Lots of the small fabrication shops we sell to still saw, drill and notch their tube in three separate steps, then file it until it fits. I want to offer them a six-axis fibre laser tube cutter that does the lot in one go, and I think we can sell 60 a year. It has to take standard 6 m lengths weighing up to 150 kg: round tube from 25 to 200 mm, and square up to 150 mm. Finished parts go up to 1.8 m. Customers hate scrap, so the last stub can't be longer than 100 mm. I'd like at least 50 m/min along the tube and 60 rpm of rotation, with positioning along the tube good to 0.15 mm.

The 3 kW cutting head is a bought unit. It weighs 5.5 kg and bolts on with four M6 screws, 104 x 120 mm apart. Its fibre must never bend tighter than 200 mm radius, and the plug on the end is 32 mm across. Laser source, chiller and extractor stand beside the machine, and the extractor uses 120 mm hoses. Shops have three-phase 400 V and air at 0.6 MPa. Without source and chiller the machine may draw 10.5 kW.

It has to fit a bay 12.5 m long and 2.7 m deep, under a 2.7 m ceiling, with every axis at the end of its travel and the doors shut. Keep it under 5.5 tonnes so a normal shop floor and a hired crane can cope. The operator needs to watch the cut and get at the nozzle easily. People standing nearby must be safe from the beam, and a tube must not drop or slip if someone hits a stop button or the power fails.

# The design

## What a 6 m tube asks for

The heaviest tube is 25 kg/m. A 150 mm square tube sweeps a 212 mm circle, so whatever surrounds the tube beside the cut needs more bore than that. The short stub and the 12.5 m bay settle most of the layout.

| Choice | Taken | Alternative | Why it loses |
|---|---|---|---|
| Feed | tube moves, head stays at one station | head travels 6 m | fibre, fume hood and guarding must all cover 6 m |
| Infeed grip | slim chuck on the tube's end | 240 mm through-bore chuck on the carriage | about 180 kg of chuck to accelerate |
| Long drive | rack and pinion | ball screw, 50 mm, 6.5 m long | whirls near 160 rpm; a 40 mm lead needs 1,250 rpm |
| Part removal | second carriage with chuck | chute alone | a 1.8 m part droops before it parts |

The six axes are infeed, infeed rotation, outfeed, outfeed rotation, head across and head vertical. A fixed roller chuck beside the beam turns in step with the infeed chuck.

## A chuck that passes through a chuck

If the infeed jaws stopped behind the front chuck, the stub would be 320 + 45 = 365 mm. The infeed chuck is therefore 170 mm in diameter, on a 126 mm spindle extension, and enters the front chuck's 240 mm bore. Its fingers stop 25.5 mm from the beam. With 45 mm of grip the stub is 71 mm. The price is that the front rollers must open for the last 130 mm of feed.

Each jaw pair has two 50 mm air cylinders and a cam plate with 1-in-3 slots: 48 mm of piston stroke gives 16 mm per jaw. I expect about 2,000 N per jaw after friction. At a friction coefficient of 0.2, four jaws hold 4 x 2,000 x 0.2 = 1,600 N; a 150 kg tube at 4 m/s² needs 600 N. Turned either way round, the fingers grip 16 to 188 mm outside and bores of 124 to 216 mm. Tube above 188 mm is held by its bore.

## Force and torque, axis by axis

Moving masses are estimates: 300 kg for the infeed carriage, the heavier of the two, 71 kg across and 13 kg vertically.

| Axis | Needed | Available, rated |
|---|---|---|
| Infeed, outfeed | 450 kg x 4 m/s² = 1,800 N | 6.4 N m x 10 x 0.95 / 0.0318 m = 1,900 N |
| End chucks | tube: 150 kg x 0.1² m² x 30 rad/s² = 45 N m | 4.8 x 10 x 4 x 0.9 = 170 N m |
| Front chuck | rotor, rings and jaws: ½ x 91 x (0.12² + 0.30²) x 30 = 142 N m | 170 N m |
| Head across | 71 x 10 = 710 N | 2.4 x 0.9 x 2π / 0.010 = 1,350 N |
| Head vertical | 13 x (9.8 + 10) = 257 N | 1,350 N |

Guide friction and the motors' own inertia come on top; while accelerating, the drives can draw on peaks of 5,600 N along the bed and 510 N m at the chucks. A 200 mm pinion circumference and 10:1 reducer give 60 m/min at 3,000 rpm; the 4:1 chuck gears give 75 rpm. Peak chuck torque of 510 N m puts 3,860 N on the teeth, about 130 MPa at the pinion's root (30 mm face, module 3). The vertical screw can run back, so its motor has a brake.

## A bed that stays straight

Two 150 x 200 x 12 box beams lie on cross members between 120 mm box sills, on 17 feet at most 1,770 mm apart. With 2 kN on one beam, F L³ / 48 E I gives 0.026 mm midway between feet; a cross member with the same load straight above it sags about 0.015 mm. Four size 30 blocks carry each saddle on rails 420 mm apart.

The bed is welded and stress-relieved before its seats are ground and drilled in one setting. That needs a grinder with over 10 m of travel.

## Holding the middle of the tube

Three air-lifted rollers support the stock and two the finished part. Under a 200 mm tube, 50 kg at 335 mm reach asks 164 N m; the 80 mm cylinder gives 2,720 N x 0.093 m = 250 N m. Folded, the rollers pass 16 mm under the saddles.

## Head, fibre and lines

A column behind the bed carries the cross slide, whose ram carries the vertical slide. Strokes are 300 and 350 mm; the nozzle reaches from 940 to 1,290 mm above the floor, around a tube axis at 950. The fibre hangs from a spring balancer in an arch with 210 mm bends. The split bushing in the cabinet wall opens to 44 mm for the plug.

Carriage cables, air and oil run in chains of 75 mm bend radius behind the bed's near panels. A rotary union feeds air to each turning end chuck.

## Pieces at 60 machines a year

| Family | Material | Process and what it asks |
|---|---|---|
| Bed, column, ram | S235 | sawn box and laser-cut plate, welded; 0.5 mm grinding stock on seats |
| Covers, hood and cabinet walls | DC01, 2 mm; cabinet floor and frames S235 | laser-cut, bent, powder-coated; no tooling |
| Chuck bases | cast iron | sand-cast at 120 a year, then bored and ground |
| Spindles, chuck bodies, pins | C45 | turned and milled; spindle bearing seats ground |
| Ring gears, cams, sliders, jaws | 42CrMo4 | gears hobbed; the rest milled |
| Chuck pinions | 16MnCr5 | hobbed, case-hardened |
| Head slides | 6061-T6 | milled plate |
| Support rollers | acetal | turned; kind to tube surfaces |
| Pinion guards | PA12 | powder-printed |

Rails, racks, reducers, servos, ball screws, front chuck, head, pneumatics and switchgear are bought.

## Stopping without dropping the tube

Six stop buttons, two door switches and a safety edge act on a two-channel relay. It shuts off the beam and brakes the drives, then removes torque 0.3 s later. Closed-centre valves with check valves keep the jaws gripping; blocking valves hold the supports.

The outfeed drive cover passes the hood wall with a 28 mm gap. The safety edge guards it, and the carriage must slow to 250 mm/s there. On the operator's side the infeed housing keeps 120 mm from the hood's other wall, which leaves room for an arm.

## Building and servicing it

Rails, racks, dust box, supports and front chuck go on the finished bed. Carriages follow with bench-built spindles and chucks, then column and head, bed covers, hood and cabinet. Each end chuck comes off from the front by four M8 screws. A hood door with a filter pane opens on to the nozzle; a cabinet hatch reaches oil and air. The hood front comes down to a floor that closes against the bed covers on a 2 mm sealing tape; a front that ended at 1,160 mm would leave 475 mm open above them.

## Check against the brief

| Target | Verdict |
|---|---|
| 6 m, 150 kg stock | met up to 6,025 mm; 6 m fits between the infeed fingers and the front chuck with 25 mm spare. The buyer's length tolerance is still to be asked; longer tube must be trimmed first |
| Round 25–200, square to 150 mm | met; front chuck 20 to 240 mm, end chucks 16 to 188 mm outside, and above that by bores from 124 mm |
| Parts to 1.8 m | met: 2.02 m |
| Stub under 100 mm | met: 71 mm |
| 50 m/min, 60 rpm | met on the infeed (60 m/min) and in rotation (75 rpm); **missed** over the outfeed's last 340 mm, where the hood wall holds it to 15 m/min; once the screens asked for below keep people out of that gap, it can pass at full speed |
| 0.15 mm along the tube | to be tested; 3 arcmin in the reducer is 0.03 mm |
| 12.5 x 2.7 x 2.7 m | met without the screens: 11.11 x 2.37 x 2.40 m at full travel; to be checked with them; the cabinet door needs 0.9 m more to open |
| Under 5.5 t | 4.6 t estimated, without the screens; to be weighed with them |
| 400 V, 10.5 kW | to be tested: the servos' shaft ratings add up to 10 kW and the 24 V supply to 0.24 kW; losses come on top, but the axes do not all run at full power together. The cycle's peak is to be worked out, and the controller must cap it |
| Head, fibre plug, hoses, air | met: four M6 threads at 104 x 120 mm, a 44 mm opening for the 32 mm plug, two 120 mm spigots, cylinders sized at 0.6 MPa |
| Fibre bend 200 mm | 210 mm as laid; to be tested in motion |
| Watching, nozzle access | watching met: the filter pane spans 1,210 to 1,610 mm above the floor, and the cut lies on the tube's top, at 962 to 1,056 mm, 880 mm behind it. From 200 mm in front of the pane, eyes see every cut between 1,210 + 200 x 248 / 880 = 1,266 mm and 1,610 + 200 x 554 / 880 = 1,736 mm. A pane that started at 1,560 mm would ask for eyes at 1,700 mm, higher than most people's. Nozzle access **missed**: from the hood door the nozzle is a 730 mm reach with the head fully forward. Many arms are shorter, so the cross slide needs more forward stroke |
| Bystanders safe from the beam | **missed**: the hood front shuts the operator's side down to the bed covers, but the hood is open at both carriage openings, and the 3 mm gap round its door has a post behind it only on the latch side. Between bed and cabinet the hood has no floor, and its side walls end 200 mm above the ground. Before any machine is released, steel strips must lap the door's gap on the other three sides, sheet steel must close the hood's underside, and laser-proof screens with interlocked doors must enclose both ends of the bed, within the bay and the 5.5 - 4.6 = 0.9 t left, and with the bed's four stop buttons still in reach from outside. Still to be worked out: how a 6 m tube of 150 kg goes in through them, how parts and stubs come out, and how their door switches reach the safety relay, where buttons, doors and edge take 12 + 4 + 2 = 18 of 20 inputs. The model lacks the strips, the closed underside, the screens and their doors |
| Tube held after a stop | to be tested, with and without air. If the power fails while a full tube runs back at 60 m/min near the rear end of the infeed's travel, the 50 mm buffer loads the grip with at least 150 x 1² / (2 x 0.05) = 1,500 N, against the 1,600 N expected: too close, so the buffers need a longer stroke or the jaws more force |

Two more trade-offs: one jaw setting covers only 32 mm of diameter, so larger changes mean moving the fingers by hand. The head does not tilt, so it cuts no bevels.

design.py (build123d, millimetres) builds the pieces and their assembly, and ends with product, the parts list, where each made piece names the folder of its shop programs. Its other words: bodies: what moves as one, the first standing still; joins: how the copies of a body hold; joints: a tree, each at 0 in the pose drawn; stops: copies that meet at the end of a range; loops: pins that close a linkage; couples: gears, screws, belts and cables; springs: their two ends; cables: drawn only; order: each copy with the way it comes from, and how far; show: about six seconds of the product at work; yearly: how many are made in a year; spec: the ratings, loads, sizes and flows of such a product; drives: what moves each axis; tools: tool points with their payload. Part 1 of 5:

FILE: design.py
"""Six-axis fibre laser tube cutter: two chuck carriages on a long bed, and a front chuck and a two-axis head under a fixed hood."""

import math
from collections import defaultdict
from contextlib import contextmanager

from build123d import *


# x runs along the bed from the cabinet's middle, y across it from the tube's axis.
AXIS_Z = 950
CUT_X, COLUMN_X = 65, 185  # the plane of the beam, and the column beside it
SHEET = 2
SEAM = 2
GRIND = 0.5  # what a seat loses when it is ground after welding
WASHER_T = 1.6  # ISO 7089 M6
CLEAR = {3: 3.4, 4: 4.5, 5: 5.5, 6: 6.6, 8: 9, 10: 11, 12: 13.5, 16: 17.5}

# Cabinet and hood
CAB_HALF = 600
CAB_BACK, CAB_SEAM, HOOD_FRONT = -1430, -880, 880
CAB_LOW, CAB_TOP = 200, 2400
CAB_R = 30
CAB_RETURN = 60
CAB_FLOOR = 6
NOTCH_NEAR, NOTCH_FAR, NOTCH_TOP, NOTCH_R = -450, 490, 1230, 65  # the far side leaves 120 beside the infeed housing, room for an arm
EDGE_FOOT = 1160  # the safety edge's end on the far side
EDGE_OUT, EDGE_GRIP, EDGE_W = 20, 15, 20  # behind the left wall a safety edge stands into the notch, laps the sheet, and is so wide
POST, POST_WALL, POST_BUSH = 40, 4, 16
SEAM_POST = CAB_HALF - SHEET - POST / 2
POST_LENGTH = CAB_TOP - SHEET - CAB_LOW - CAB_FLOOR
SEAM_BOLTS, BACKPLATE_BOLTS = (760, 1260, 2160), (420, 1260)  # heights
HOOD_SCREWS = [(y, z) for y in (-810, -565) for z in (285, 635)]
DOOR_W, DOOR_H, DOOR_LOW = 900, 1495, 255
HATCH_W, HATCH_H, HATCH_LOW, HATCH_Y = 488, 290, 222, -1136
HOOD_DOOR_W, HOOD_DOOR_H, HOOD_DOOR_AT, HOOD_DOOR_SWITCH = 660, 900, (150, 1350), 200
DOOR_GAP = 3
HINGE_IN = 12  # the concealed pin, from the leaf's edge and from its face
DOOR_HINGES, HATCH_HINGES, HOOD_DOOR_HINGES = (-560, 560), (-80, 80), (-320, 320)
DOOR_RIBS, HOOD_DOOR_RIBS = (-280, 280), (-390, 390)
DOOR_LATCH, HATCH_LATCH = (-377, -42, 40, 126), (-192, 0, 32, 96)  # x and z from the leaf's middle, width, height
HOOD_DOOR_LATCH = (DOOR_LATCH[0] + (DOOR_W - HOOD_DOOR_W) / 2, -200, *DOOR_LATCH[2:])
LATCH_DEPTH = -SHEET - POST
JAMB_OUT, ACTUATOR_IN, ACTUATOR_PLATE, ACTUATOR_SCREWS = 5, 45, 6, [(-22, 0), (22, 0)]  # from the leaf's edge
INLET_Y, INLET_Z = -1090, (582, 1677)
INLET_BORE, FIBRE_BORE, INLET_SCREWS = 36, 44, [(0, -38), (0, 38)]  # the fibre's plug of 32 passes the open hole
GLAND_AT = (-575, -1405)
MAIN_SWITCH_AT, MAIN_SWITCH_SCREWS, CABINET_STOP_AT = (-1280, 1000), [(-24, -24), (24, 24)], (-1280, 1180)  # in the right wall
AIR_INLET_AT, HOOD_SPIGOT_AT, SPIGOT_D = (-685, 460), (100, 2150), 120  # in the hood's right wall
ENTRY, GAS_VALVE_AT = (200, 50), (-470, 1450)  # in the bulkhead
DECK_Y, DECK_Z, DECK_ENTRY = -1215, 1308, (-300, 1370)
BAY_X, BAY_TOP, BAY_ENTRY, BAY_OUTLET = -438, 530, (-1270, 470), (-498, 380)
FIBRE_R, FIBRE_ENTRY = 210, (-300, 2120)  # the fibre's bends, and its way through the bulkhead
FIBRE_LEG, FIBRE_ARCH, FIBRE_DIP = -375, 2230, 1280  # x of its arch's far leg, z of the arch's top and of the corner under its slack loop
ENTRIES = [(-175, 258, 0), (445, 258, 0), (*DECK_ENTRY, 0), (*FIBRE_ENTRY, 0), (-385, 2330, 0), (*BAY_OUTLET, 90)]  # x, z and angle
SLIDE_WINDOW = (-8, 278)  # above the column's top
STUD_H, STUD_IN, STRAP_X, DOOR_STUD_Z = 16, 110, 38, -600  # earth studs and the door's check strap
FAN_AT, VENT_Z, VENT_SCREWS = (-1295, 480), 2050, [(0, -67), (0, 67)]
FAN_SCREWS = [(x, y) for x in (-52.5, 52.5) for y in (-52.5, 52.5)]
WINDOW_AT, WINDOW = (30, 60), 400  # in the hood's door
WINDOW_SCREWS = [(x, y) for x in (-215, 215) for y in (-215, 0, 215)]
SCREEN_AT, STOP_AT, LAMP_AT = (-370, 1600), (-370, 1300), (-370, 2150)
STOP_HOLE, BED_STOP_Z, CAP_STOP_Z = 22.4, 450, 530
HANGER_X = (CUT_X + FIBRE_LEG) / 2  # over the fibre's arch
SCREEN_SCREWS = [(x, y) for x in (-50, 50) for y in (-50, 50)]  # VESA 100
LAMP_SCREWS = [(0, -20), (0, 20)]

# Bed covers
BED_LEFT, BED_RIGHT = -2780, 7300
BED_MID = (BED_LEFT + BED_RIGHT) / 2
BED_HALF = 540
CAP_LENGTH, CAP_R = 300, 30
STRIP_LOW, STRIP_TOP, BAND_LOW, BED_TOP = 210, 285, 570, 685
HOOD_LOW = BED_TOP + SEAM  # a sealing tape fills the seam
FASCIA_TOP = 600
BAND_R, BAND_IN = 32, 455
STRIP_SCREW_Z, BAND_SCREW_Y = 222, 480
POST_INSIDE, POST_FOOT = -492, 6
PANELS = {"Outfeed": (2180, 5, 485, 1520), "Middle": (1200, 3, 485, 640), "Infeed": (1675, 4, 430, 750)}  # length, screws, their pitch, pitch of the two posts
PANEL_X = {"Outfeed": [BED_LEFT + 1090], "Middle": [0], "Infeed": [CAB_HALF + 1675 * (k + 0.5) for k in range(4)]}
CAP_SCREWS = [(y, z) for y in (-90, 90) for z in (320, 420)]
CAP_OPENING = 260  # the infeed carriage backs into it

# Bed frame
SILL, SILL_WALL, SILL_LOW = 120, 8, 150
SILL_TOP = SILL_LOW + SILL
SILL_OUT = BED_HALF - 2 * SHEET
SILL_Y = SILL_OUT - SILL / 2
SILL_SPANS = {"left": (BED_LEFT, 2160), "right": (2160, 7140)}
BEAM_W, BEAM_H, BEAM_WALL = 150, 200, 12
BEAM_TOP = SILL_TOP + BEAM_H
PLATE, THICK_PLATE = 10, 20
BEAM_LENGTH = (BED_RIGHT - BED_LEFT) / 2 + CAP_LENGTH - 2 * SHEET - PLATE
FOOT_PITCH = 1770
SUPPORT_SPAN = FOOT_PITCH // 3
SUPPORTS = {1: (SUPPORT_SPAN * 8, 0), 2: (SUPPORT_SPAN * 5, 0), 3: (SUPPORT_SPAN * 2, 0), 4: (-2015, 25), 5: (-850, 0)}  # x of the pivot, and the arm's angle
COLUMN_FEET = (COLUMN_X - 185, COLUMN_X + 185)
FEET_X = (-2720, -1130, *(FOOT_PITCH * k for k in range(1, 5)))
STATIONS = sorted({*FEET_X, *COLUMN_FEET, *(x + end for x, _ in SUPPORTS.values() for end in (0, SUPPORT_SPAN)), 2360, 6195})
FAR_FOOT_X = 150
OUTRIGGER_END, OUTRIGGER_FOOT = -860, -750
FOOT_D, FOOT_H, FOOT_PLATE = 130, 45, 20
STUD_LOW, STUD_LENGTH = 25, 160
PAD_T = THICK_PLATE - GRIND
PAD_TOP = BEAM_TOP + PAD_T
RAIL_Y, RAIL_W, RAIL_LENGTH, RAIL_PITCH = 210, 28, 2560, 80  # size 30 rail
BLOCK_H, BLOCK_X, BLOCK_OIL = 42, 200, 57
BLOCK_SCREWS = [(x, y) for x in (-26, 26) for y in (-36, 36)]
RACK, RACK_LENGTH, RACK_TEETH, RACK_SCREW_PITCH = 24, 1000, 150, 125
RACK_BACK, RACK_SCREW_IN = -288, 8
RACK_PAD = (-305, -185)
HELIX = 19.528  # module 2 then gives 200 mm for 30 teeth
TRAVEL_MODULE, TRAVEL_TEETH = 2, 30
TRAVEL_R = TRAVEL_MODULE * TRAVEL_TEETH / 2 / math.cos(math.radians(HELIX))
LANES = {"X1": 320, "X2": 350}
BUFFER_Z, BUFFER_LENGTH, BUFFER_STROKE, BUFFER_THREAD = 498, 110, 50, 33  # each takes 620 J; a loaded carriage at 1 m/s has 300
SWITCH_AHEAD, SWITCH_SPAN, SWITCH_TAB = BUFFER_LENGTH + 25, (-32, 26), 12
STRIKER, STRIKER_LENGTH, STRIKER_SCREWS = (60, 25), 52, [(-17, 0), (17, 0)]
CHAIN_Y, CHAIN_W, CHAIN_H, CHAIN_R, CHAIN_PITCH = -440, 80, 40, 75, 100
CHAIN_LOW, CHAIN_SCREWS = SILL_TOP + SHEET, (9, 27)  # beyond the fixed end
TROUGH_W, TROUGH_SIDE, TROUGH_SCREW_Y = CHAIN_W + 8, 35, -500
LOOP_AT, LOOP_R, LOOP_TOP, LOOP_D = (2060, 436), 45, 925, 34

# Carriages
CARRIAGE_X = {"X1": 6832, "X2": -2425}
TRAVEL = {"X1": (-6100, 220), "X2": (0, 1900)}  # each ends on its own side of the beam, so the carriages cannot meet
SADDLE_LOW, SADDLE_T = PAD_TOP + BLOCK_H, 25 - GRIND
SWITCH_Z = SADDLE_LOW - STRIKER_LENGTH - 2 - SWITCH_SPAN[1]  # the striker passes 2 above the switch
SADDLE_TOP = SADDLE_LOW + SADDLE_T
SADDLE_X, SADDLE_Y, SADDLE_NEAR, SADDLE_FAR = 260, 268, -420, 368
EDGE_SCREW_Z = SADDLE_LOW + SADDLE_T / 2
EDGE_SCREWS = (-80, 80)
DRIVE_AT = (143, RACK_BACK - RACK + TRAVEL_MODULE - TRAVEL_R)
DRIVE_PLATE_T, DRIVE_HOLE = 15, 12.5  # the wide holes set the backlash
DRIVE_SCREWS = [(x, y) for x in (-82, 82) for y in (-40, 40)]
PINION_GUARD_SCREWS, PINION_OIL = [(-52, 0), (52, 0)], 22
CHAIN_ARM_X = -100
CHAIN_ARM_SCREWS = [(-20, 0), (20, 0)]
VALVE_AT, VALVE_SCREWS = (0, 215), [(-50, 0), (50, 0)]
OIL_BLOCK_AT, OIL_BLOCK_SCREWS = (-100, -147), [(-28, 0), (28, 0)]
PEDESTAL_X, PEDESTAL_Y, PEDESTAL_TOP, PEDESTAL_T = 210, 140, 800, THICK_PLATE - GRIND
COVER_LOW, COVER_R = SADDLE_LOW + 3, 20
DRIVE_COVERS = {"X1": (400, -160, 810), "X2": (250, -SADDLE_Y - 1, 872)}  # width, inner edge, top
HOUSING_X, HOUSING_Y, HOUSING_TOP, HOUSING_R = (-157, 450), (-160, SADDLE_FAR + SHEET), 1105, 30
CLEAT_AT = (-90, -178)
TAIL_LENGTH, TAIL_HALF, TAIL_LOW, TAIL_TOP, TRAY_T = 500, 140, 805, 1100, 6
RECEIVER_SCREWS = [(x, y) for x in (-120, 120) for y in (-90, 90)]
GUARD_FLATS, GUARD_END, GUARD_SCREWS, GUARD_FLANGE_TOP = 244, 498, (-45, 45, 135, 225), 96

# Servo and reducer faces
SERVO_SCREWS = [(x, y) for x in (-51.3, 51.3) for y in (-51.3, 51.3)]  # 130 flange, circle 145
SMALL_SERVO_SCREWS = [(x, y) for x in (-31.8, 31.8) for y in (-31.8, 31.8)]  # 80 flange, circle 90
REDUCER_SCREWS = [(x, y) for x in (-35.4, 35.4) for y in (-35.4, 35.4)]  # circle 100
REDUCER_LENGTH, REDUCER_PILOT, REDUCER_SHAFT, REDUCER_RATIO = 115, 80, 25, 10
PINION_SEAT, PINION_END, PINION_WASHER, HUB_SCREW = 5, 53, 6, (15, -98)

# Spindle: z runs from the middle of its base toward the jaws, y is up
BASE_HALF, BASE_D, BASE_CORE, BASE_FOOT = 135, 186, 134, 30
BASE_DROP = AXIS_Z - PEDESTAL_TOP
BASE_BOLTS, BASE_DOWELS = [(x, z) for x in (-118, 118) for z in (-100, 100)], [(0, -118), (0, 118)]
BASE_WINDOW_Y, BASE_WINDOW = -108, (66, 32)
CAP_BOLTS = [(x, y) for x in (-59.5, 59.5) for y in (-59.5, 59.5)]
PLATE_DOWELS = [(0, -84), (0, 84)]  # on the gears' line of centres
BEARING_BORE, BEARING_D, BEARING_W, BEARING_CAP_BORE = 100, 150, 24, 126  # the caps clear the inner rings
GEAR_MODULE, GEAR_TEETH, PINION_TEETH, GEAR_W, GEAR_BORE = 3, 88, 22, 30, 95
GEAR_CENTRES = GEAR_MODULE * (GEAR_TEETH + PINION_TEETH) / 2
GEAR_BACKLASH, RACK_BACKLASH = 0.02, 0.12  # off each tooth; the motors' plates shift to take it up
MOTOR_PLATE_T, MOTOR_PLATE_SINK, GEAR_ROOM, PINION_ROOM = 20, 9, 142, 66
GEAR_BACK, SPINDLE_BACK, GEAR_GUARD_BACK = -187, -208, -225
KEY_W, KEY_H, KEY_LENGTH, KEY_DEPTH, KEY_Z = 14, 9, 40, 5.5, -161  # DIN 6885
SPINDLE_D, SPINDLE_BORE, SPIGOT = 120, 65, 68
SPINDLE_NOSE, EXTENSION, EXTENSION_FLANGE = 160, 126, 20
NOSE = {"X1": SPINDLE_NOSE + EXTENSION, "X2": SPINDLE_NOSE}
NOSE_BOLTS = [(x, y) for x in (-35.5, 35.5) for y in (-35.5, 35.5)]
EXTENSION_BOLTS = [(-50, 0), (50, 0), (0, -50), (0, 50)]
UNION_SCREWS = [(x, y) for x in (-27.8, 27.8) for y in (-27.8, 27.8)]
UNION_STAY = [(-27, 0), (27, 0)]
FLANGE_T = 10

# Chuck: z runs from the spindle's nose
CHUCK_D, CHUCK_BORE = 170, 150
CHUCK_BACK_T, BODY_BACK, SLIDER_BACK, SLIDER_FRONT = 20, 160, 198, 285
CHUCK_BOLT_Z = 186
BARREL_SPAN, BARREL_SCREWS, BARREL_ANGLES = (4, 173), (12, 166.5), [angle for angle in range(0, 360, 30) if angle % 90]
JAW_STROKE, JAW_OPEN, CAM_RATIO = 16, 8, 3
CAM_STROKE = CAM_RATIO * JAW_STROKE
JAW_CYLINDER_R, CLEVIS_Z, CAM_PIN = 42, 140, 8
JAW_PIN_R, JAW_PIN_Z, JAW_PIN, JAW_ROLLER, JAW_ROLLER_W = 30, 210, 10, 19, 9.8
SLIDER_R, SLIDER_W, SLIT_W = (18.5, 88), 36, 10.5
GIB_T, GIB_SCREWS = 10, [(26, 56), (56, 26)]
RIB_TOP = SLIDER_FRONT + GIB_T + 0.5
TENON_W, TENON_H, TENON_AT, TENON_RELIEF, TENON_GROOVES, SLIDER_TAPS = 6, 2.5, 17, 3, range(25, 85, 10), (40, 60, 80)
JAW_W, JAW_LENGTH, JAW_BASE, FINGER_T, FINGER_H, JAW_LEAD = 25, 42, 15, 14, 45, 5
JAW_H = JAW_BASE + FINGER_H
JAW_SLOT, JAW_SINK = (22, 32), 8.5
JAW_SET = TENON_GROOVES[3] - TENON_AT  # the finger's radius when shut, as the jaws are set here
DOWEL_SEAT, JAW_PIN_SEAT = 7.98, 9.98  # 0.02 to 0.03 tight on their pins

# Front chuck, a bought unit: z runs from its back toward the beam, y is up
FRONT_X, FRONT_D, FRONT_BORE, FRONT_SHUT = 385, 600, 240, 20
FRONT_CASE, FRONT_FACE, FRONT_FOOT, FRONT_FOOT_T = 125, 165, (-32, 228), 35
FRONT_DRIVE_R, FRONT_DRIVE_ANGLE, FRONT_RATIO = 300, 37, 4
FRONT_LEVELS, FRONT_RINGS, FRONT_RING_SPAN = (180, 210), (250, 275), (130, 139.5)  # for each pair of jaws
FRONT_TONGUE, FRONT_ROLLER_D, FRONT_ROLLER_W = (118, 170), 28, 160
FRONT_VALVES_AT = (265, 62)  # on its foot
STAND_TOP, STAND_Y, STAND_Z, STAND_T = 525, 334, (-15, 200), 25

# Column and head slides: in a slide y runs from the motor along the travel and z out of its base
COLUMN_Y, COLUMN_W, COLUMN_D, COLUMN_WALL = -700, 300, 250, 12
COLUMN_TOP, COLUMN_FOOT_T, COLUMN_CAP_T = 1330, 25 - GRIND, THICK_PLATE - GRIND
COLUMN_CAP_X, GUSSET_REACH = (COLUMN_X - 365, COLUMN_X + 165), 215
COLUMN_LOW = SILL_TOP + 2 * COLUMN_FOOT_T
COLUMN_BOLTS = (-100, 100)
SLIDE_W, SLIDE_LENGTH, SLIDE_T = 240, 700, 20
SLIDE_BOLTS = [(x, y) for x in (-108, 108) for y in (150, 350, 550)]
GUIDE_X, GUIDE_START, GUIDE_LENGTH, GUIDE_PITCH = 75, 50, 640, 60  # size 20 rail
RUNNER_H, RUNNER_Y, RISER_H = 30, 75, 25
RUNNER_SCREWS = [(x, y) for x in (-16, 16) for y in (-18, 18)]
TABLE_H = RUNNER_H + RISER_H
SCREW_H, SCREW_LEAD, SCREW_SPAN = 28, 10, (90, 660)
BRACKET_SCREWS = [(x, y) for x in (-32, 32) for y in (35, 75)]
TAIL_SCREWS = [(-27, 672), (27, 672)]
NUT_BLOCK, NUT_BLOCK_SCREWS = (100, 40), [(-28, 0), (28, 0)]
NUT_SCREWS = [(x, y) for x in (-20.4, 20.4) for y in (-11.8, 11.8)]
STROKE = {"Y": (-150, 150), "Z": (-20, 330)}  # away from the motor
TABLE_AT = {"Y": 375, "Z": 220}
STOP_X, STOP_Z, STOP_D, STOP_LENGTH, STOP_SCREWS = 41, 14, 16, 15, [(0, 20), (0, 45)]
HOME_X, HOME_LENGTH, HOME_SCREWS = -43, 32, [(0, 10), (0, 35)]
Y_SLIDE_BACK, Z_SLIDE_TOP = -1050, 1960
Z_TABLE_T, HEAD_OUT, NOZZLE_DROP = 15, 55, 470
HEAD_SCREWS = [(x, y) for x in (-52, 52) for y in (140, 260)]
RAM_FLOOR_T, RAM_FRONT_T, RAM_CHEEK_X = PLATE - GRIND, 15 - GRIND, 42
RAM_FRONT = -HEAD_OUT - Z_TABLE_T - TABLE_H - SLIDE_T - RAM_FRONT_T
RAM_REACH = RAM_FRONT - Y_SLIDE_BACK - TABLE_AT["Y"]
HEAD_CHAIN_X, HEAD_CHAIN_END, HEAD_CHAIN_BEND = -175, 80, 130  # the last two from the table's middle

# Tube supports: x runs from the pivot
SUPPORT_BOLTS = [(x, y) for x in (0, SUPPORT_SPAN) for y in (-55, 55)]
PIVOT_Z, ARM_LENGTH, ARM_Y, CHEEK_Y, RIB_Y = 455, 485, 76, 94, 72
LIFT_STROKE, LIFT_HOME, LEVER_DROP = 125, 425, 93  # ISO 15552, bore 80: the second is from pin to pin when shut
ANCHOR_X = LIFT_HOME + LIFT_STROKE / 2
LIFT_ANGLE = 2 * math.degrees(math.atan(LIFT_STROKE / 2 / LEVER_DROP))
PIN_D, LUG_T, HUB_D = 16, 15, 40
REAR_FORK_W, REAR_FORK_GAP = 90, 50  # MP2 rear clevis, pin 16
ROD_FORK_W, LEVER_T, ROD_PIN_D = 40, 20, 20  # ISO 8140 rod clevis M20 x 1.5
DUST_X, DUST_HALF, DUST_LOW, DUST_KNEE, DUST_WING, DUST_T, DUST_SPIGOT_Z = (-190, 150), 128, SILL_TOP + 2, 530, (330, BED_TOP), 3, 370

# Switchgear: x and z on the backplate
BACKPLATE_Y, BACKPLATE_T, BACKPLATE_POST = -1150, 5, 415
DRIVERS = {"X1": -335, "A1": -230, "A3": -125, "X2": -20, "A2": 85, "Y": 185, "Z": 265}
DRIVER_Z, DRIVER_DEPTH, DIN_Z, DUCT_Z = 1150, 170, (850, 370), (980, 730, 460)
EAR_SCREWS = [(0, -95), (0, 95)]
DIN_SCREWS = [(-370, 0), (370, 0)]
FILTER_AT, CONTROLLER_AT, BOARDS_AT = (-320, 595), (-90, 595), [(130, 595), (300, 595)]
BOARD = (140, 90)
BOARD_SCREWS = [(x, y) for x in (-64, 0, 64) for y in (-39, 39)]
AIR_UNIT_AT, DUMP_VALVE_AT, OIL_PUMP_AT = (-510, -1020), (-510, -1135), (-510, -1250)
FLOOR_SCREWS = [(0, -60), (0, 60)]

UP, DOWN, NEAR, FAR, LEFT, RIGHT = (0, 0, 1), (0, 0, -1), (0, -1, 0), (0, 1, 0), (-1, 0, 0), (1, 0, 0)
CUT = Mode.SUBTRACT


# Features that many pieces share


def row(count, pitch, middle=0):
    return [middle + pitch * (k - (count - 1) / 2) for k in range(count)]


def about(centre, points):
    return [(centre[0] + x, centre[1] + y) for x, y in points]


def swapped(points):
    return [(y, x) for x, y in points]


def block(x, y, z, mode=Mode.ADD):
    """A box; each size is a span, or a width about the origin."""
    spans = [s if isinstance(s, tuple) else (-s / 2, s / 2) for s in (x, y, z)]
    with Locations(tuple(sum(s) / 2 for s in spans)):
        Box(*(abs(b - a) for a, b in spans), mode=mode)


def boss(d, span, points=((0, 0),), plane=Plane.XY, mode=Mode.ADD):
    """Cylinders at points of a plane, over a span along its normal."""
    with Locations(*[plane.location * Pos(x, y, sum(span) / 2) for x, y in points]):
        Cylinder(d / 2, abs(span[1] - span[0]), mode=mode)


def holes(d, span, points=((0, 0),), plane=Plane.XY):
    boss(d, span, points, plane, CUT)


def outline(*corners, mode=Mode.ADD):
    """A polygon in the current sketch; a corner's third number is its radius."""
    if sum(a[0] * b[1] - b[0] * a[1] for a, b in zip(corners, corners[1:] + corners[:1])) < 0:
        corners = corners[::-1]
    face = Face(Wire.make_polygon([c[:2] for c in corners]))
    for x, y, radius in (c for c in corners if len(c) == 3):
        face = face.fillet_2d(radius, [face.vertices().sort_by_distance((x, y, 0))[0]])
    add(face, mode=mode)


def strip(*corners, t=SHEET):
    """Bent sheet in the current sketch: it lies on the left of the corners, each of which has its radius on that line."""
    points = [Vector(*c[:2]) for c in corners]
    inward = [Vector(0, 0, 1).cross(b - a).normalized() for a, b in zip(points, points[1:])]
    inside = []
    for corner, point, a, b in zip(corners, points, inward[:1] + inward, inward + inward[-1:]):
        point = point + (a + b) * (t / (1 + a.dot(b)))
        inside.append((point.X, point.Y, *(r - math.copysign(t, a.cross(b).Z) for r in corner[2:])))
    outline(*corners, *inside[::-1])


def turned(*profile):
    """A profile of (radius, z) revolved about z."""
    with BuildSketch(Plane.XZ) as section:
        outline(*profile)
    revolve(section.sketch, Axis.Z)


def box_tube(w, h, wall, span, plane):
    with BuildSketch(plane.offset(span[0])) as section:
        RectangleRounded(w, h, 2 * wall)
        RectangleRounded(w - 2 * wall, h - 2 * wall, wall, mode=CUT)
    extrude(section.sketch, span[1] - span[0], dir=plane.z_dir)


def radial(angle, z):
    """The plane that looks outward from the z axis at that angle and height."""
    return Plane((0, 0, z), x_dir=UP, z_dir=Vector(1, 0, 0).rotate(Axis.Z, angle))


# Cabinet and hood


def make_cabinet_shell():
    with BuildPart() as shell:
        with BuildSketch(Plane.XY.offset(CAB_LOW)):
            strip((-CAB_HALF, CAB_SEAM - 1), (-CAB_HALF, CAB_BACK, CAB_R), (CAB_HALF, CAB_BACK, CAB_R), (CAB_HALF, CAB_BACK + CAB_RETURN))
        extrude(amount=CAB_TOP - CAB_LOW)
        wall = (-CAB_HALF, -CAB_HALF + SHEET)
        block(DOOR_W + 2 * DOOR_GAP, (CAB_BACK, CAB_BACK + SHEET), (DOOR_LOW - DOOR_GAP, DOOR_LOW + DOOR_H + DOOR_GAP), CUT)
        with Locations((0, HATCH_Y, HATCH_LOW + HATCH_H / 2)):
            block(wall, HATCH_W + 2 * DOOR_GAP, HATCH_H + 2 * DOOR_GAP, CUT)
        for bore, z in zip((INLET_BORE, FIBRE_BORE), INLET_Z):
            holes(bore, wall, [(INLET_Y, z)], Plane.YZ)
            holes(CLEAR[6], wall, about((INLET_Y, z), INLET_SCREWS), Plane.YZ)
    return shell.part


def make_cabinet_side():
    vents = [FAN_AT, (FAN_AT[0], VENT_Z)]
    with BuildPart() as side:
        block((0, SHEET), (CAB_BACK + CAB_RETURN, CAB_SEAM - 1), (CAB_LOW, CAB_TOP))
        with BuildSketch(Plane.YZ):  # the fan blows filtered air in below, which keeps the dust out
            with Locations(*vents), GridLocations(0, 12, 1, 8):
                SlotOverall(90, 7)
        extrude(amount=SHEET, mode=CUT)
        holes(CLEAR[4], (0, SHEET), about(FAN_AT, FAN_SCREWS) + about(MAIN_SWITCH_AT, MAIN_SWITCH_SCREWS) + [p for at in vents for p in about(at, VENT_SCREWS)], Plane.YZ)
        holes(46, (0, SHEET), [MAIN_SWITCH_AT], Plane.YZ)
        holes(STOP_HOLE, (0, SHEET), [CABINET_STOP_AT], Plane.YZ)
    return side.part


def cabinet_plan(seam, end):
    """The inside of the walls, from the seam to the rounded end."""
    half = CAB_HALF - SHEET
    outline((-half, seam), (-half, end, CAB_R - SHEET), (half, end, CAB_R - SHEET), (half, seam))


def make_cabinet_floor():
    with BuildPart() as floor:
        with BuildSketch():
            cabinet_plan(CAB_SEAM - 1, CAB_BACK + SHEET)
        extrude(amount=CAB_FLOOR)
        holes(12, (0, CAB_FLOOR), [GLAND_AT])
        holes(6, (0, CAB_FLOOR), about(AIR_UNIT_AT, FLOOR_SCREWS) + about(OIL_PUMP_AT, FLOOR_SCREWS) + about(DUMP_VALVE_AT, swapped(INLET_SCREWS)))
    return floor.part


def make_roof(seam, end):
    with BuildPart() as roof:
        with BuildSketch():
            cabinet_plan(seam, end)
        extrude(amount=SHEET)
    return roof.part


def make_cabinet_roof():
    return make_roof(CAB_SEAM - 1, CAB_BACK + SHEET)


def make_hood_roof():
    return make_roof(CAB_SEAM + 1, HOOD_FRONT - SHEET)


def make_hood_floor():
    """Closes the hood between its front and the bed covers"""
    return make_roof(NOTCH_FAR, HOOD_FRONT - SHEET)


def post_holes(d, wall, heights):
    holes(d, (0, wall * POST / 2), [(0, z - CAB_LOW - CAB_FLOOR) for z in heights], Plane.XZ)


def make_cabinet_post():
    with BuildPart() as post:
        box_tube(POST, POST, POST_WALL, (0, POST_LENGTH), Plane.XY)
        post_holes(POST_BUSH, 1, sorted({*SEAM_BOLTS, *BACKPLATE_BOLTS}))
    return post.part


def make_post_bush():
    with BuildPart() as bush:
        boss(POST_BUSH, (0, POST / 2))
        holes(8, (0, POST / 2))
    return bush.part


def make_hood_post():
    with BuildPart() as post:
        box_tube(POST, POST, POST_WALL, (0, POST_LENGTH), Plane.XY)
        post_holes(CLEAR[8], 1, SEAM_BOLTS)
        post_holes(15, -1, SEAM_BOLTS)  # the heads pass through, and bear on the inner wall
    return post.part


def entry_holes(plane, span):
    """For a cable entry at the origin of that plane."""
    with BuildSketch(plane.offset(span[0])) as opening:
        RectangleRounded(ENTRY[0] + 6, ENTRY[1] + 6, 5)
    extrude(opening.sketch, span[1] - span[0], dir=plane.z_dir, mode=CUT)
    holes(CLEAR[6], span, INLET_SCREWS, plane)


def make_bulkhead():
    """Keeps sparks and hands from the switchgear; its window opens only on to the deck"""
    through, half = (-SHEET, SHEET), CAB_HALF - SHEET
    with BuildPart() as wall:
        block(2 * half, SHEET, (CAB_LOW, CAB_TOP - SHEET))
        block((COLUMN_CAP_X[0] - 8, COLUMN_CAP_X[1] + 8), through, tuple(COLUMN_TOP + z for z in SLIDE_WINDOW), CUT)
        for x, z, angle in ENTRIES:
            entry_holes(Plane(Plane.XZ.location * Pos(x, z) * Rot(0, 0, angle)), through)
        holes(CLEAR[10], through, [(x, z) for x in (-SEAM_POST, SEAM_POST) for z in SEAM_BOLTS], Plane.XZ)
        holes(CLEAR[6], through, about(GAS_VALVE_AT, INLET_SCREWS), Plane.XZ)
    return wall.part


def post_notch(x, y, span):
    with Locations((x, y)):
        block(POST + 1, POST + 1, span, CUT)  # closed by the weld


def make_deck():
    """Shuts the slide's tail, the fume and the water and gas lines off from the switchgear"""
    with BuildPart() as deck:
        with BuildSketch(Plane.YZ):
            strip((DECK_Y, CAB_TOP - SHEET), (DECK_Y, DECK_Z, 2 * SHEET), (CAB_SEAM - 1, DECK_Z))
        extrude(amount=CAB_HALF - SHEET, both=True)
        for side in (-1, 1):
            post_notch(side * SEAM_POST, CAB_SEAM - (POST + SHEET) / 2, (DECK_Z, DECK_Z + SHEET))
            post_notch(side * BACKPLATE_POST, BACKPLATE_Y - POST / 2, (DECK_Z, DECK_Z + SHEET))
        entry_holes(Plane.XZ.shift_origin((DECK_ENTRY[0], 0, DECK_ENTRY[1])), (-DECK_Y - SHEET, -DECK_Y))
    return deck.part


def make_service_bay():
    """Shuts oil and air, behind the hatch, off from the switchgear"""
    wall, back, low = SHEET - CAB_HALF, CAB_BACK + SHEET, CAB_LOW + CAB_FLOOR
    with BuildPart() as bay:
        with BuildSketch(Plane.XZ.offset(1 - CAB_SEAM)):
            strip((BAY_X, low), (BAY_X, BAY_TOP, 2 * SHEET), (wall, BAY_TOP))
        extrude(amount=CAB_SEAM - 1 - back)
        fillet(bay.edges().filter_by(Axis.Z).group_by(Axis.X)[0].sort_by(Axis.Y)[0], CAB_R - SHEET)
        post_notch(-SEAM_POST, CAB_SEAM - (POST + SHEET) / 2, (low, BAY_TOP))
        post_notch(-DOOR_W / 2 - JAMB_OUT, back + POST / 2, (low, BAY_TOP))
        entry_holes(Plane.YZ.shift_origin((0, *BAY_ENTRY)), (BAY_X - SHEET, BAY_X))
    return bay.part


def make_hood_rail():
    with BuildPart() as rail:
        box_tube(POST, POST, POST_WALL, (SHEET - CAB_HALF, CAB_HALF - SHEET), Plane.YZ)
        holes(6, (-POST / 2, 0), [(HANGER_X, 0)])
    return rail.part


def notch(grow, foot=HOOD_LOW):
    """The opening that the carriages pass, from its near foot over to the far side."""
    near, far, top, radius = NOTCH_NEAR - grow, NOTCH_FAR + grow, NOTCH_TOP + grow, NOTCH_R + grow
    return (near, BED_TOP + SEAM), (near, top, radius), (far, top, radius), (far, foot)


def make_hood_left():
    with BuildPart() as wall:
        with BuildSketch(Plane.XY.offset(CAB_LOW)):
            strip((CAB_RETURN - CAB_HALF, HOOD_FRONT), (-CAB_HALF, HOOD_FRONT, CAB_R), (-CAB_HALF, CAB_SEAM + 1))
        extrude(amount=CAB_TOP - CAB_LOW)
        with BuildSketch(Plane.YZ):  # bed and carriages pass through
            outline((-BED_HALF - SEAM, CAB_LOW), (-BED_HALF - SEAM, BED_TOP + SEAM), *notch(0), (HOOD_FRONT, HOOD_LOW), (HOOD_FRONT, CAB_LOW))
        extrude(amount=-CAB_HALF, mode=CUT)
        holes(CLEAR[10], (-CAB_HALF, 0), HOOD_SCREWS, Plane.YZ)
    return wall.part


def make_hood_right():
    blank, through = mirror(make_hood_left(), Plane.YZ), (CAB_HALF - SHEET, CAB_HALF)
    with BuildPart() as wall:
        add(blank)
        holes(SPIGOT_D - 2 * SHEET, through, [HOOD_SPIGOT_AT], Plane.YZ)
        holes(INLET_BORE, through, [AIR_INLET_AT], Plane.YZ)
        holes(CLEAR[6], through, about(AIR_INLET_AT, INLET_SCREWS), Plane.YZ)
    return wall.part


def make_hood_front():
    """The operator's side, with service door, screen, stop button and lamp"""
    with BuildPart() as wall:
        block(2 * (CAB_HALF - CAB_RETURN), (-SHEET, 0), (HOOD_LOW, CAB_TOP))
        with Locations((HOOD_DOOR_AT[0], 0, HOOD_DOOR_AT[1])):
            block(HOOD_DOOR_W + 2 * DOOR_GAP, (-SHEET, 0), HOOD_DOOR_H + 2 * DOOR_GAP, CUT)
        holes(STOP_HOLE, (0, SHEET), [STOP_AT, SCREEN_AT], Plane.XZ)
        holes(12, (0, SHEET), [LAMP_AT], Plane.XZ)
        holes(CLEAR[4], (0, SHEET), about(SCREEN_AT, SCREEN_SCREWS) + about(LAMP_AT, LAMP_SCREWS), Plane.XZ)
    return wall.part


def make_hood_jamb():
    with BuildPart() as jamb:
        box_tube(POST, POST, POST_WALL, (-HOOD_DOOR_H / 2 - 20, HOOD_DOOR_H / 2 + 20), Plane.XY)
        holes(POST_BUSH, (0, POST / 2), [(0, HOOD_DOOR_SWITCH)], Plane.XZ)
    return jamb.part


def latch_screws(latch):
    return [(0, z) for z in row(2, latch[3] - 16)]


def make_leaf(width, height, latch):
    """A flush door: its outside lies on y = 0 and its hinges are at +x."""
    with BuildPart() as leaf:
        with BuildSketch(Plane.XZ):
            RectangleRounded(width, height, 3)
            with Locations(latch[:2]):
                Rectangle(latch[2] - 9, latch[3] - 33, mode=CUT)
        extrude(amount=-SHEET)
        holes(CLEAR[4], (-SHEET, 0), about(latch, latch_screws(latch)), Plane.XZ)
    return leaf.part


def make_door():
    return make_leaf(DOOR_W, DOOR_H, DOOR_LATCH)


def make_hatch():
    return make_leaf(HATCH_W, HATCH_H, HATCH_LATCH)


def make_hood_door():
    """Opens on to the head, for nozzle and cover glass"""
    blank = make_leaf(HOOD_DOOR_W, HOOD_DOOR_H, HOOD_DOOR_LATCH)
    with BuildPart() as leaf:
        add(blank)
        with BuildSketch(Plane.XZ), Locations(WINDOW_AT):
            RectangleRounded(WINDOW, WINDOW, 30)
        extrude(amount=-SHEET, mode=CUT)
        holes(CLEAR[6], (-SHEET, 0), about(WINDOW_AT, WINDOW_SCREWS), Plane.XZ)
    return leaf.part


def make_latch_cam(reach):
    with BuildPart() as cam:
        with BuildSketch():
            outline((-reach, -10, 8), (12, -10, 8), (12, 10, 8), (-reach, 10, 8))
            Rectangle(8, 8, mode=CUT)
        extrude(amount=4)
    return cam.part


def make_door_cam():
    return make_latch_cam(78)


def make_hatch_cam():
    return make_latch_cam(42)


def make_door_rib():
    with BuildPart() as rib:
        box_tube(40, 20, 2, (40 - DOOR_H / 2, DOOR_H / 2 - 40), Plane.XY)
    return rib.part


def make_hood_door_rib():
    with BuildPart() as rib:
        box_tube(20, 40, 2, (60 - HOOD_DOOR_W / 2, HOOD_DOOR_W / 2 - 60), Plane.YZ)
    return rib.part


def make_actuator_plate():
    with BuildPart() as plate:
        block(64, 40, (0, ACTUATOR_PLATE))
        holes(4, (0, ACTUATOR_PLATE), ACTUATOR_SCREWS)
    return plate.part


# Bed covers, drawn for the near side


def strip_screws(panel):
    return row(*PANELS[panel][1:3])


def panel_posts(panel):
    return row(2, PANELS[panel][3])


def make_panel(panel, face, top):
    with BuildPart() as sheet:
        block(PANELS[panel][0] - SEAM, (face, face + SHEET), (STRIP_LOW, top))
        holes(CLEAR[6], (0, BED_HALF), [(x, STRIP_SCREW_Z) for x in strip_screws(panel)], Plane.XZ)
    return sheet.part


def make_top_cover(panel):
    with BuildPart() as cover:
        with BuildSketch(Plane.YZ):
            strip((-BAND_IN, BED_TOP), (-BED_HALF, BED_TOP, BAND_R), (-BED_HALF, BAND_LOW))
        extrude(amount=(PANELS[panel][0] - SEAM) / 2, both=True)
        holes(CLEAR[5], (BED_TOP - SHEET, BED_TOP), [(x, -BAND_SCREW_Y) for x in panel_posts(panel)])
    return cover.part


def make_outfeed_fascia():
    return make_panel("Outfeed", SHEET - BED_HALF, FASCIA_TOP)


def make_outfeed_strip():
    return make_panel("Outfeed", -BED_HALF, STRIP_TOP)


def make_outfeed_top_cover():
    return make_top_cover("Outfeed")


def make_middle_fascia():
    return make_panel("Middle", SHEET - BED_HALF, FASCIA_TOP)


def make_middle_strip():
    return make_panel("Middle", -BED_HALF, STRIP_TOP)


def make_middle_top_cover():
    return make_top_cover("Middle")


def make_infeed_fascia():
    return make_panel("Infeed", SHEET - BED_HALF, FASCIA_TOP)


def make_control_fascia():
    """An infeed fascia with a stop button, on the loading side"""
    blank = make_infeed_fascia()
    with BuildPart() as fascia:
        add(blank)
        holes(STOP_HOLE, (0, BED_HALF), [(0, BED_STOP_Z)], Plane.XZ)
    return fascia.part


def make_infeed_strip():
    return make_panel("Infeed", -BED_HALF, STRIP_TOP)


def make_infeed_top_cover():
    return make_top_cover("Infeed")


def cap_wall(inset, low, top):
    half, end, radius = BED_HALF - inset, CAP_LENGTH - inset, CAP_R - inset
    with BuildSketch(Plane.XY.offset(low)) as plan:
        strip((SEAM, -half), (end, -half, radius), (end, half, radius), (SEAM, half))
    extrude(plan.sketch, top - low, dir=UP)


def make_end_fascia():
    with BuildPart() as fascia:
        cap_wall(SHEET, STRIP_LOW, FASCIA_TOP)
        holes(CLEAR[6], (0, CAP_LENGTH), CAP_SCREWS, Plane.YZ)
        holes(STOP_HOLE, (0, CAP_LENGTH), [(0, CAP_STOP_Z)], Plane.YZ)
    return fascia.part


def make_end_strip():
    with BuildPart() as band:
        cap_wall(0, STRIP_LOW, STRIP_TOP)
    return band.part


def make_end_band():
    with BuildPart() as band:
        cap_wall(0, BAND_LOW, BED_TOP)
    return band.part


def make_end_lid():
    half, end = BED_HALF - SHEET, CAP_LENGTH - SHEET
    with BuildPart() as lid:
        with BuildSketch():
            outline((SEAM, -half), (end, -half, CAP_R - SHEET), (end, half, CAP_R - SHEET), (SEAM, half),
                    (SEAM, BAND_IN), (CAP_OPENING, BAND_IN, CAP_R), (CAP_OPENING, -BAND_IN, CAP_R), (SEAM, -BAND_IN))
        extrude(amount=SHEET)
    return lid.part


# Carriage covers


def make_drive_cover(axis):
    width, inner, top = DRIVE_COVERS[axis]
    face = SADDLE_NEAR - SHEET
    with BuildPart() as cover:
        with BuildSketch(Plane.XY.offset(COVER_LOW)):
            strip((-width / 2, inner), (-width / 2, face, COVER_R), (width / 2, face, COVER_R), (width / 2, inner))
        extrude(amount=top - COVER_LOW)
        block(width, (-SADDLE_Y - 1, 0), (COVER_LOW, SADDLE_TOP + 115), CUT)  # cable way
        holes(CLEAR[5], (0, -face), [(x, EDGE_SCREW_Z) for x in EDGE_SCREWS], Plane.XZ)
    return cover.part


def make_infeed_drive_cover():
    return make_drive_cover("X1")


def make_outfeed_drive_cover():
    return make_drive_cover("X2")


def make_drive_lid(axis):
    half, inner = DRIVE_COVERS[axis][0] / 2 - SHEET, DRIVE_COVERS[axis][1]
    with BuildPart() as lid:
        with BuildSketch():
            outline((-half, inner), (-half, SADDLE_NEAR, COVER_R - SHEET), (half, SADDLE_NEAR, COVER_R - SHEET), (half, inner))
        extrude(amount=SHEET)
    return lid.part


def make_infeed_drive_lid():
    return make_drive_lid("X1")


def make_outfeed_drive_lid():
    return make_drive_lid("X2")


def make_housing_shell():
    near, far = HOUSING_Y
    with BuildPart() as shell:
        with BuildSketch(Plane.YZ.offset(HOUSING_X[0])):
            strip((far, COVER_LOW), (far, HOUSING_TOP, HOUSING_R), (near, HOUSING_TOP, HOUSING_R), (near, SADDLE_TOP))
        extrude(amount=HOUSING_X[1] - HOUSING_X[0])
        block((-25, 160), (near, 0), (SADDLE_TOP, PEDESTAL_TOP - 30), CUT)  # cable way
        holes(CLEAR[5], (-far, 0), [(x, EDGE_SCREW_Z) for x in EDGE_SCREWS], Plane.XZ)
    return shell.part


def housing_end():
    near, far, top = HOUSING_Y[0] + SHEET, HOUSING_Y[1] - SHEET, HOUSING_TOP - SHEET
    outline((far, SADDLE_TOP), (far, top, HOUSING_R - SHEET), (near, top, HOUSING_R - SHEET), (near, SADDLE_TOP))


def make_housing_front():
    neck, foot = CHUCK_D / 2 + 2, PEDESTAL_Y + 2
    with BuildPart() as wall:
        with BuildSketch(Plane.YZ):
            housing_end()
            outline((foot, SADDLE_TOP), (foot, PEDESTAL_TOP + 5), (neck, AXIS_Z - 50), (neck, AXIS_Z),
                    (-neck, AXIS_Z), (-neck, AXIS_Z - 50), (-foot, PEDESTAL_TOP + 5), (-foot, SADDLE_TOP), mode=CUT)
            with Locations((0, AXIS_Z)):
                Circle(neck, mode=CUT)
        extrude(amount=SHEET)
    return wall.part


def make_housing_back():
    with BuildPart() as wall:
        with BuildSketch(Plane.YZ):
            housing_end()
            with Locations((0, AXIS_Z)):
                RectangleRounded(220, 220, 20, mode=CUT)
        extrude(amount=SHEET)
    return wall.part


def tail_screws():
    return [(x, TAIL_LOW + 30) for x in (60, TAIL_LENGTH - 60)]


def make_tail_guard():
    with BuildPart() as guard:
        with BuildSketch(Plane.YZ):
            strip((TAIL_HALF, TAIL_LOW), (TAIL_HALF, TAIL_TOP, COVER_R), (-TAIL_HALF, TAIL_TOP, COVER_R), (-TAIL_HALF, TAIL_LOW))
        extrude(amount=TAIL_LENGTH)
        holes(CLEAR[5], (-TAIL_HALF, TAIL_HALF), tail_screws(), Plane.XZ)
    return guard.part


def make_tail_end():
    half, top = TAIL_HALF - SHEET, TAIL_TOP - SHEET
    with BuildPart() as wall:
        with BuildSketch(Plane.YZ):
            outline((half, TAIL_LOW), (half, top, COVER_R - SHEET), (-half, top, COVER_R - SHEET), (-half, TAIL_LOW))
        extrude(amount=SHEET)
    return wall.part


def make_tail_tray():
    half = TAIL_HALF - SHEET
    with BuildPart() as tray:
        with BuildSketch(Plane.YZ):
            strip((-half, TAIL_LOW + 45), (-half, TAIL_LOW, 2 * TRAY_T), (half, TAIL_LOW, 2 * TRAY_T), (half, TAIL_LOW + 45), t=TRAY_T)
        extrude(amount=TAIL_LENGTH - 2 * SHEET)
        holes(5, (-TAIL_HALF, TAIL_HALF), tail_screws(), Plane.XZ)
        holes(6, (TAIL_LOW, TAIL_LOW + TRAY_T), about((TAIL_LENGTH / 2, 0), RECEIVER_SCREWS))
    return tray.part


def make_chuck_guard():
    """Half of the eight-sided guard round the outfeed chuck."""
    flat = GUARD_FLATS / 2
    side = flat * math.tan(math.pi / 8)
    with BuildPart() as guard:
        with BuildSketch():
            strip((0, -flat), (side, -flat, 4), (flat, -side, 4), (flat, side, 4), (side, flat, 4), (0, flat))
        extrude(amount=GUARD_END - BASE_HALF)
        block((0, 36), GUARD_FLATS, (0, 5), CUT)  # clears the servo's encoder
        for angle in GUARD_SCREWS[:2]:
            holes(CLEAR[4], (0, flat), plane=radial(angle, FLANGE_T / 2))
    return guard.part


def bearing_cap_holes():
    holes(BEARING_CAP_BORE, (0, FLANGE_T))
    holes(CLEAR[8], (0, FLANGE_T), CAP_BOLTS)


def make_guard_flange():
    with BuildPart() as flange:
        with BuildSketch() as plan:
            RegularPolygon(GUARD_FLATS / 2 - SHEET, 8, major_radius=False, rotation=22.5)
            fillet(plan.vertices(), 4)
        extrude(amount=FLANGE_T)
        block(GUARD_FLATS, (GUARD_FLANGE_TOP, GUARD_FLATS), (0, FLANGE_T), CUT)  # the servo draws out over it
        bearing_cap_holes()
        for angle in GUARD_SCREWS:
            holes(4, (GUARD_FLATS / 2 - 12, GUARD_FLATS / 2), plane=radial(angle, FLANGE_T / 2))
    return flange.part


def make_sleeve_flange():
    with BuildPart() as flange:
        boss(BASE_D, (0, FLANGE_T))
        bearing_cap_holes()
    return flange.part


def make_nose_sleeve():
    with BuildPart() as sleeve:
        length = NOSE["X1"] - BASE_HALF - FLANGE_T - 3
        boss(CHUCK_BORE, (0, length))
        holes(CHUCK_BORE - 8, (0, length))
    return sleeve.part

def gear_case(grow=0):
    """The outline round ring gear and pinion as rounded corners, from its foot at +x to that at -x."""
    big, small = GEAR_ROOM + grow, PINION_ROOM + grow
    lean = math.asin((GEAR_ROOM - PINION_ROOM) / GEAR_CENTRES)
    shoulder = big * math.tan(lean / 2)
    return (big, -GEAR_ROOM), (big, shoulder, big), (0, big / math.sin(lean), small), (-big, shoulder, big), (-big, -GEAR_ROOM)


def gear_guard_screws():
    return [(y, -MOTOR_PLATE_T / 2) for y in (-115, -25)]


def make_gear_guard():
    with BuildPart() as guard:
        with BuildSketch():
            strip(*gear_case(SHEET))
        extrude(amount=GEAR_GUARD_BACK + BASE_HALF - SHEET)
        holes(CLEAR[5], (-GEAR_CENTRES, GEAR_CENTRES), gear_guard_screws(), Plane.YZ)
    return guard.part


def make_gear_guard_back():
    with BuildPart() as wall:
        with BuildSketch():
            outline(*gear_case())
        extrude(amount=SHEET)
        holes(42, (0, SHEET))
        holes(CLEAR[5], (0, SHEET), UNION_STAY)
    return wall.part


# Bed: one weldment of box sections. It is stress-relieved, and its seats are then ground and drilled in one setting


def make_sill(end, side):
    start, stop = SILL_SPANS[end]
    feet = [*FEET_X, *(COLUMN_FEET if side < 0 else [FAR_FOOT_X])]
    screws = [at + x for panel in PANELS if side > 0 or panel != "Middle" for at in PANEL_X[panel] for x in strip_screws(panel)]
    on_top = [p for axis in TRAVEL for p in chain_screws(axis) + trough_screws(axis, 0) + trough_screws(axis, 1)] if side < 0 else valve_box_screws()
    with BuildPart() as sill:
        box_tube(SILL, SILL, SILL_WALL, (start, stop), Plane.YZ)
        holes(25, (-SILL / 2, 0), [(x, 0) for x in feet if start < x < stop])
        holes(6, (0, -side * SILL / 2), [(x, STRIP_SCREW_Z - SILL_LOW - SILL / 2) for x in screws if start < x < stop], Plane.XZ)
        if here := [(x, y - side * SILL_Y) for x, y in on_top if start < x < stop]:
            holes(6, (0, SILL / 2), here)
    return sill.part


def make_near_left_sill():
    return make_sill("left", -1)


def make_near_right_sill():
    return make_sill("right", -1)


def make_far_left_sill():
    return make_sill("left", 1)


def make_far_right_sill():
    return make_sill("right", 1)


def make_cross_member():
    with BuildPart() as member:
        box_tube(SILL, SILL, SILL_WALL, (SILL - SILL_OUT, SILL_OUT - SILL), Plane.XZ)
        holes(8, (0, SILL / 2), SUPPORT_BOLTS[:2])
    return member.part


def make_outrigger():
    with BuildPart() as outrigger:
        box_tube(SILL, SILL, SILL_WALL, (SILL_OUT, -OUTRIGGER_END), Plane.XZ)
        holes(25, (-SILL / 2, 0), [(0, OUTRIGGER_FOOT)])
    return outrigger.part


def make_bed_beam():
    with BuildPart() as beam:  # half the bed's length, butt-welded
        box_tube(BEAM_W, BEAM_H, BEAM_WALL, (-BEAM_LENGTH / 2, BEAM_LENGTH / 2), Plane.YZ)
    return beam.part


def make_rail_pad():
    with BuildPart() as pad:
        block(2 * RAIL_LENGTH, 60, (0, PAD_T))
        holes(8, (0, PAD_T), [(x, 0) for x in row(2 * RAIL_LENGTH // RAIL_PITCH, RAIL_PITCH)])
    return pad.part


def make_rack_pad(side):
    """The racks start from the bed's middle."""
    with BuildPart() as pad:
        block(2 * RAIL_LENGTH, RACK_PAD, (0, PAD_T))
        holes(8, (0, PAD_T), [(x, -RAIL_Y) for x in row(2 * RAIL_LENGTH // RAIL_PITCH, RAIL_PITCH)])
        holes(6, (0, PAD_T), [(x, RACK_BACK - RACK_SCREW_IN) for x in row(5 * RACK_LENGTH // RACK_SCREW_PITCH, RACK_SCREW_PITCH, side * (2.5 * RACK_LENGTH - RAIL_LENGTH))])
    return pad.part


def make_left_rack_pad():
    return make_rack_pad(-1)


def make_right_rack_pad():
    return make_rack_pad(1)


def make_datum_strip():
    """Plug-welded on the rack pad; the master rail and the racks are set against its ground flanks."""
    with BuildPart() as shoulder:
        block(2 * RAIL_LENGTH, (RACK_BACK, -RAIL_Y - RAIL_W / 2), (0, 5))
        holes(14, (0, 5), [(x, (RACK_BACK - RAIL_Y - RAIL_W / 2) / 2) for x in row(16, RAIL_LENGTH / 8)])
    return shoulder.part


def make_chuck_stand():
    """Carries the front chuck over rail and rack."""
    root, inner, outer = RAIL_Y + BEAM_W / 2, STAND_Y - 18, STAND_Y + 18
    with BuildPart() as stand:
        with BuildSketch(Plane.YZ):
            outline((root, 300), (root + 15, 300), (outer, 400), (outer, STAND_TOP), (inner, STAND_TOP), (inner, 445, 10), (root, 445))
        extrude(amount=STAND_T / 2, both=True)
        holes(12, (STAND_TOP - 26, STAND_TOP), [(0, STAND_Y)])
    return stand.part


def make_bed_gusset():
    with BuildPart() as gusset:
        with BuildSketch(Plane.YZ):
            outline((0, 0), (110, 0), (110, 20), (15, 165), (0, 165))
        extrude(amount=PLATE / 2, both=True)
    return gusset.part


def make_bed_end_plate():
    with BuildPart() as plate:
        block(PLATE, 2 * RAIL_Y + BEAM_W + 30, (SILL_TOP - 15, BEAM_TOP + 15))
        holes(6, (-PLATE, PLATE), CAP_SCREWS, Plane.YZ)
        holes(40, (-PLATE, PLATE), [(y, SILL_TOP + BEAM_H / 2) for y in (-RAIL_Y, RAIL_Y)], Plane.YZ)  # vents
    return plate.part


def make_post_foot():
    with BuildPart() as foot:
        block(80, (2 * SILL_WALL - SILL_OUT - 4, POST_INSIDE), (0, POST_FOOT))
    return foot.part


def make_cover_post():
    low, top = SILL_TOP + POST_FOOT, BED_TOP - SHEET
    with BuildPart() as post:
        with BuildSketch(Plane.YZ):
            outline((POST_INSIDE, low), (-SILL_OUT, low), (-SILL_OUT, top - BAND_R), (-505, top), (-465, top), (-465, top - 25), (POST_INSIDE, FASCIA_TOP, 10))
        extrude(amount=PLATE / 2, both=True)
        holes(5, (top - 12, top), [(0, -BAND_SCREW_Y)])
    return post.part


def make_hood_bracket():
    with BuildPart() as bracket:
        with BuildSketch(Plane.YZ):
            outline((-500, SILL_TOP), (-SILL_OUT, SILL_TOP), (-SILL_OUT, STRIP_LOW), (-832, 250), (-832, 660), (-500, 660))
            with Locations((-685, 460)):
                RectangleRounded(180, 270, 40, mode=CUT)
        extrude(amount=THICK_PLATE / 2, both=True)
        holes(10, (-THICK_PLATE, THICK_PLATE), HOOD_SCREWS, Plane.YZ)
    return bracket.part


def make_buffer_post(axis):
    root, inner, outer, top = RAIL_Y + BEAM_W / 2, LANES[axis] - 27, LANES[axis] + 27, SADDLE_LOW - 5
    with BuildPart() as post:
        with BuildSketch(Plane.YZ):
            outline((root, 310), (outer, 400), (outer, top, 5), (inner, top, 5), (inner, 445), (root, 445))
        extrude(amount=THICK_PLATE)
        holes(BUFFER_THREAD + 0.6, (0, THICK_PLATE), [(LANES[axis], BUFFER_Z)], Plane.YZ)
    return post.part


def make_switch_tab():
    with BuildPart() as tab:
        block((-SWITCH_AHEAD, 15), 30, (-SWITCH_TAB, 0))
        holes(12, (-SWITCH_TAB, 0))  # M12 x 1
    return tab.part


def make_infeed_buffer_post():
    return make_buffer_post("X1")


def make_outfeed_buffer_post():
    return make_buffer_post("X2")


def make_column_pad():
    with BuildPart() as pad:
        block(70, 280, (0, COLUMN_FOOT_T))
        holes(16, (0, COLUMN_FOOT_T), [(0, y) for y in COLUMN_BOLTS])
    return pad.part


def make_foot_plate():
    with BuildPart() as plate:
        block(100, 70, (0, FOOT_PLATE))
        holes(24, (0, FOOT_PLATE))
    return plate.part


FOOT_PROFILE = [(0, 0), (FOOT_D / 2 - 1, 0), (FOOT_D / 2, 1), (FOOT_D / 2, 24, 12), (40, FOOT_H, 30), (10.6, FOOT_H), (10, FOOT_H - 0.6), (10, STUD_LOW), (0, STUD_LOW)]
STUD_PROFILE = [(0, 0), (9, 0), (10.035, 1), (10.035, 24), (12, 26), (12, STUD_LENGTH - 2), (10, STUD_LENGTH), (0, STUD_LENGTH)]  # 0.07 tight in the pad


def make_foot_pad():
    with BuildPart() as pad:
        turned(*FOOT_PROFILE)
    return pad.part


def make_foot_stud():
    with BuildPart() as stud:
        turned(*STUD_PROFILE)
        holes(8.2, (-12, 12), [(0, 36)], Plane.YZ)  # for the levelling bar
    return stud.part


# Carriage


def pedestal_holes():
    return [(z, x) for x, z in BASE_BOLTS]


def saddle_screws():
    return [p for x in (-BLOCK_X, BLOCK_X) for y in (-RAIL_Y, RAIL_Y) for p in about((x, y), BLOCK_SCREWS)]


def oil_ports():
    """Over the elbow on each block's inner end cap."""
    return [(x, y) for x in row(2, 2 * (BLOCK_X - BLOCK_OIL)) for y in (-RAIL_Y, RAIL_Y)]
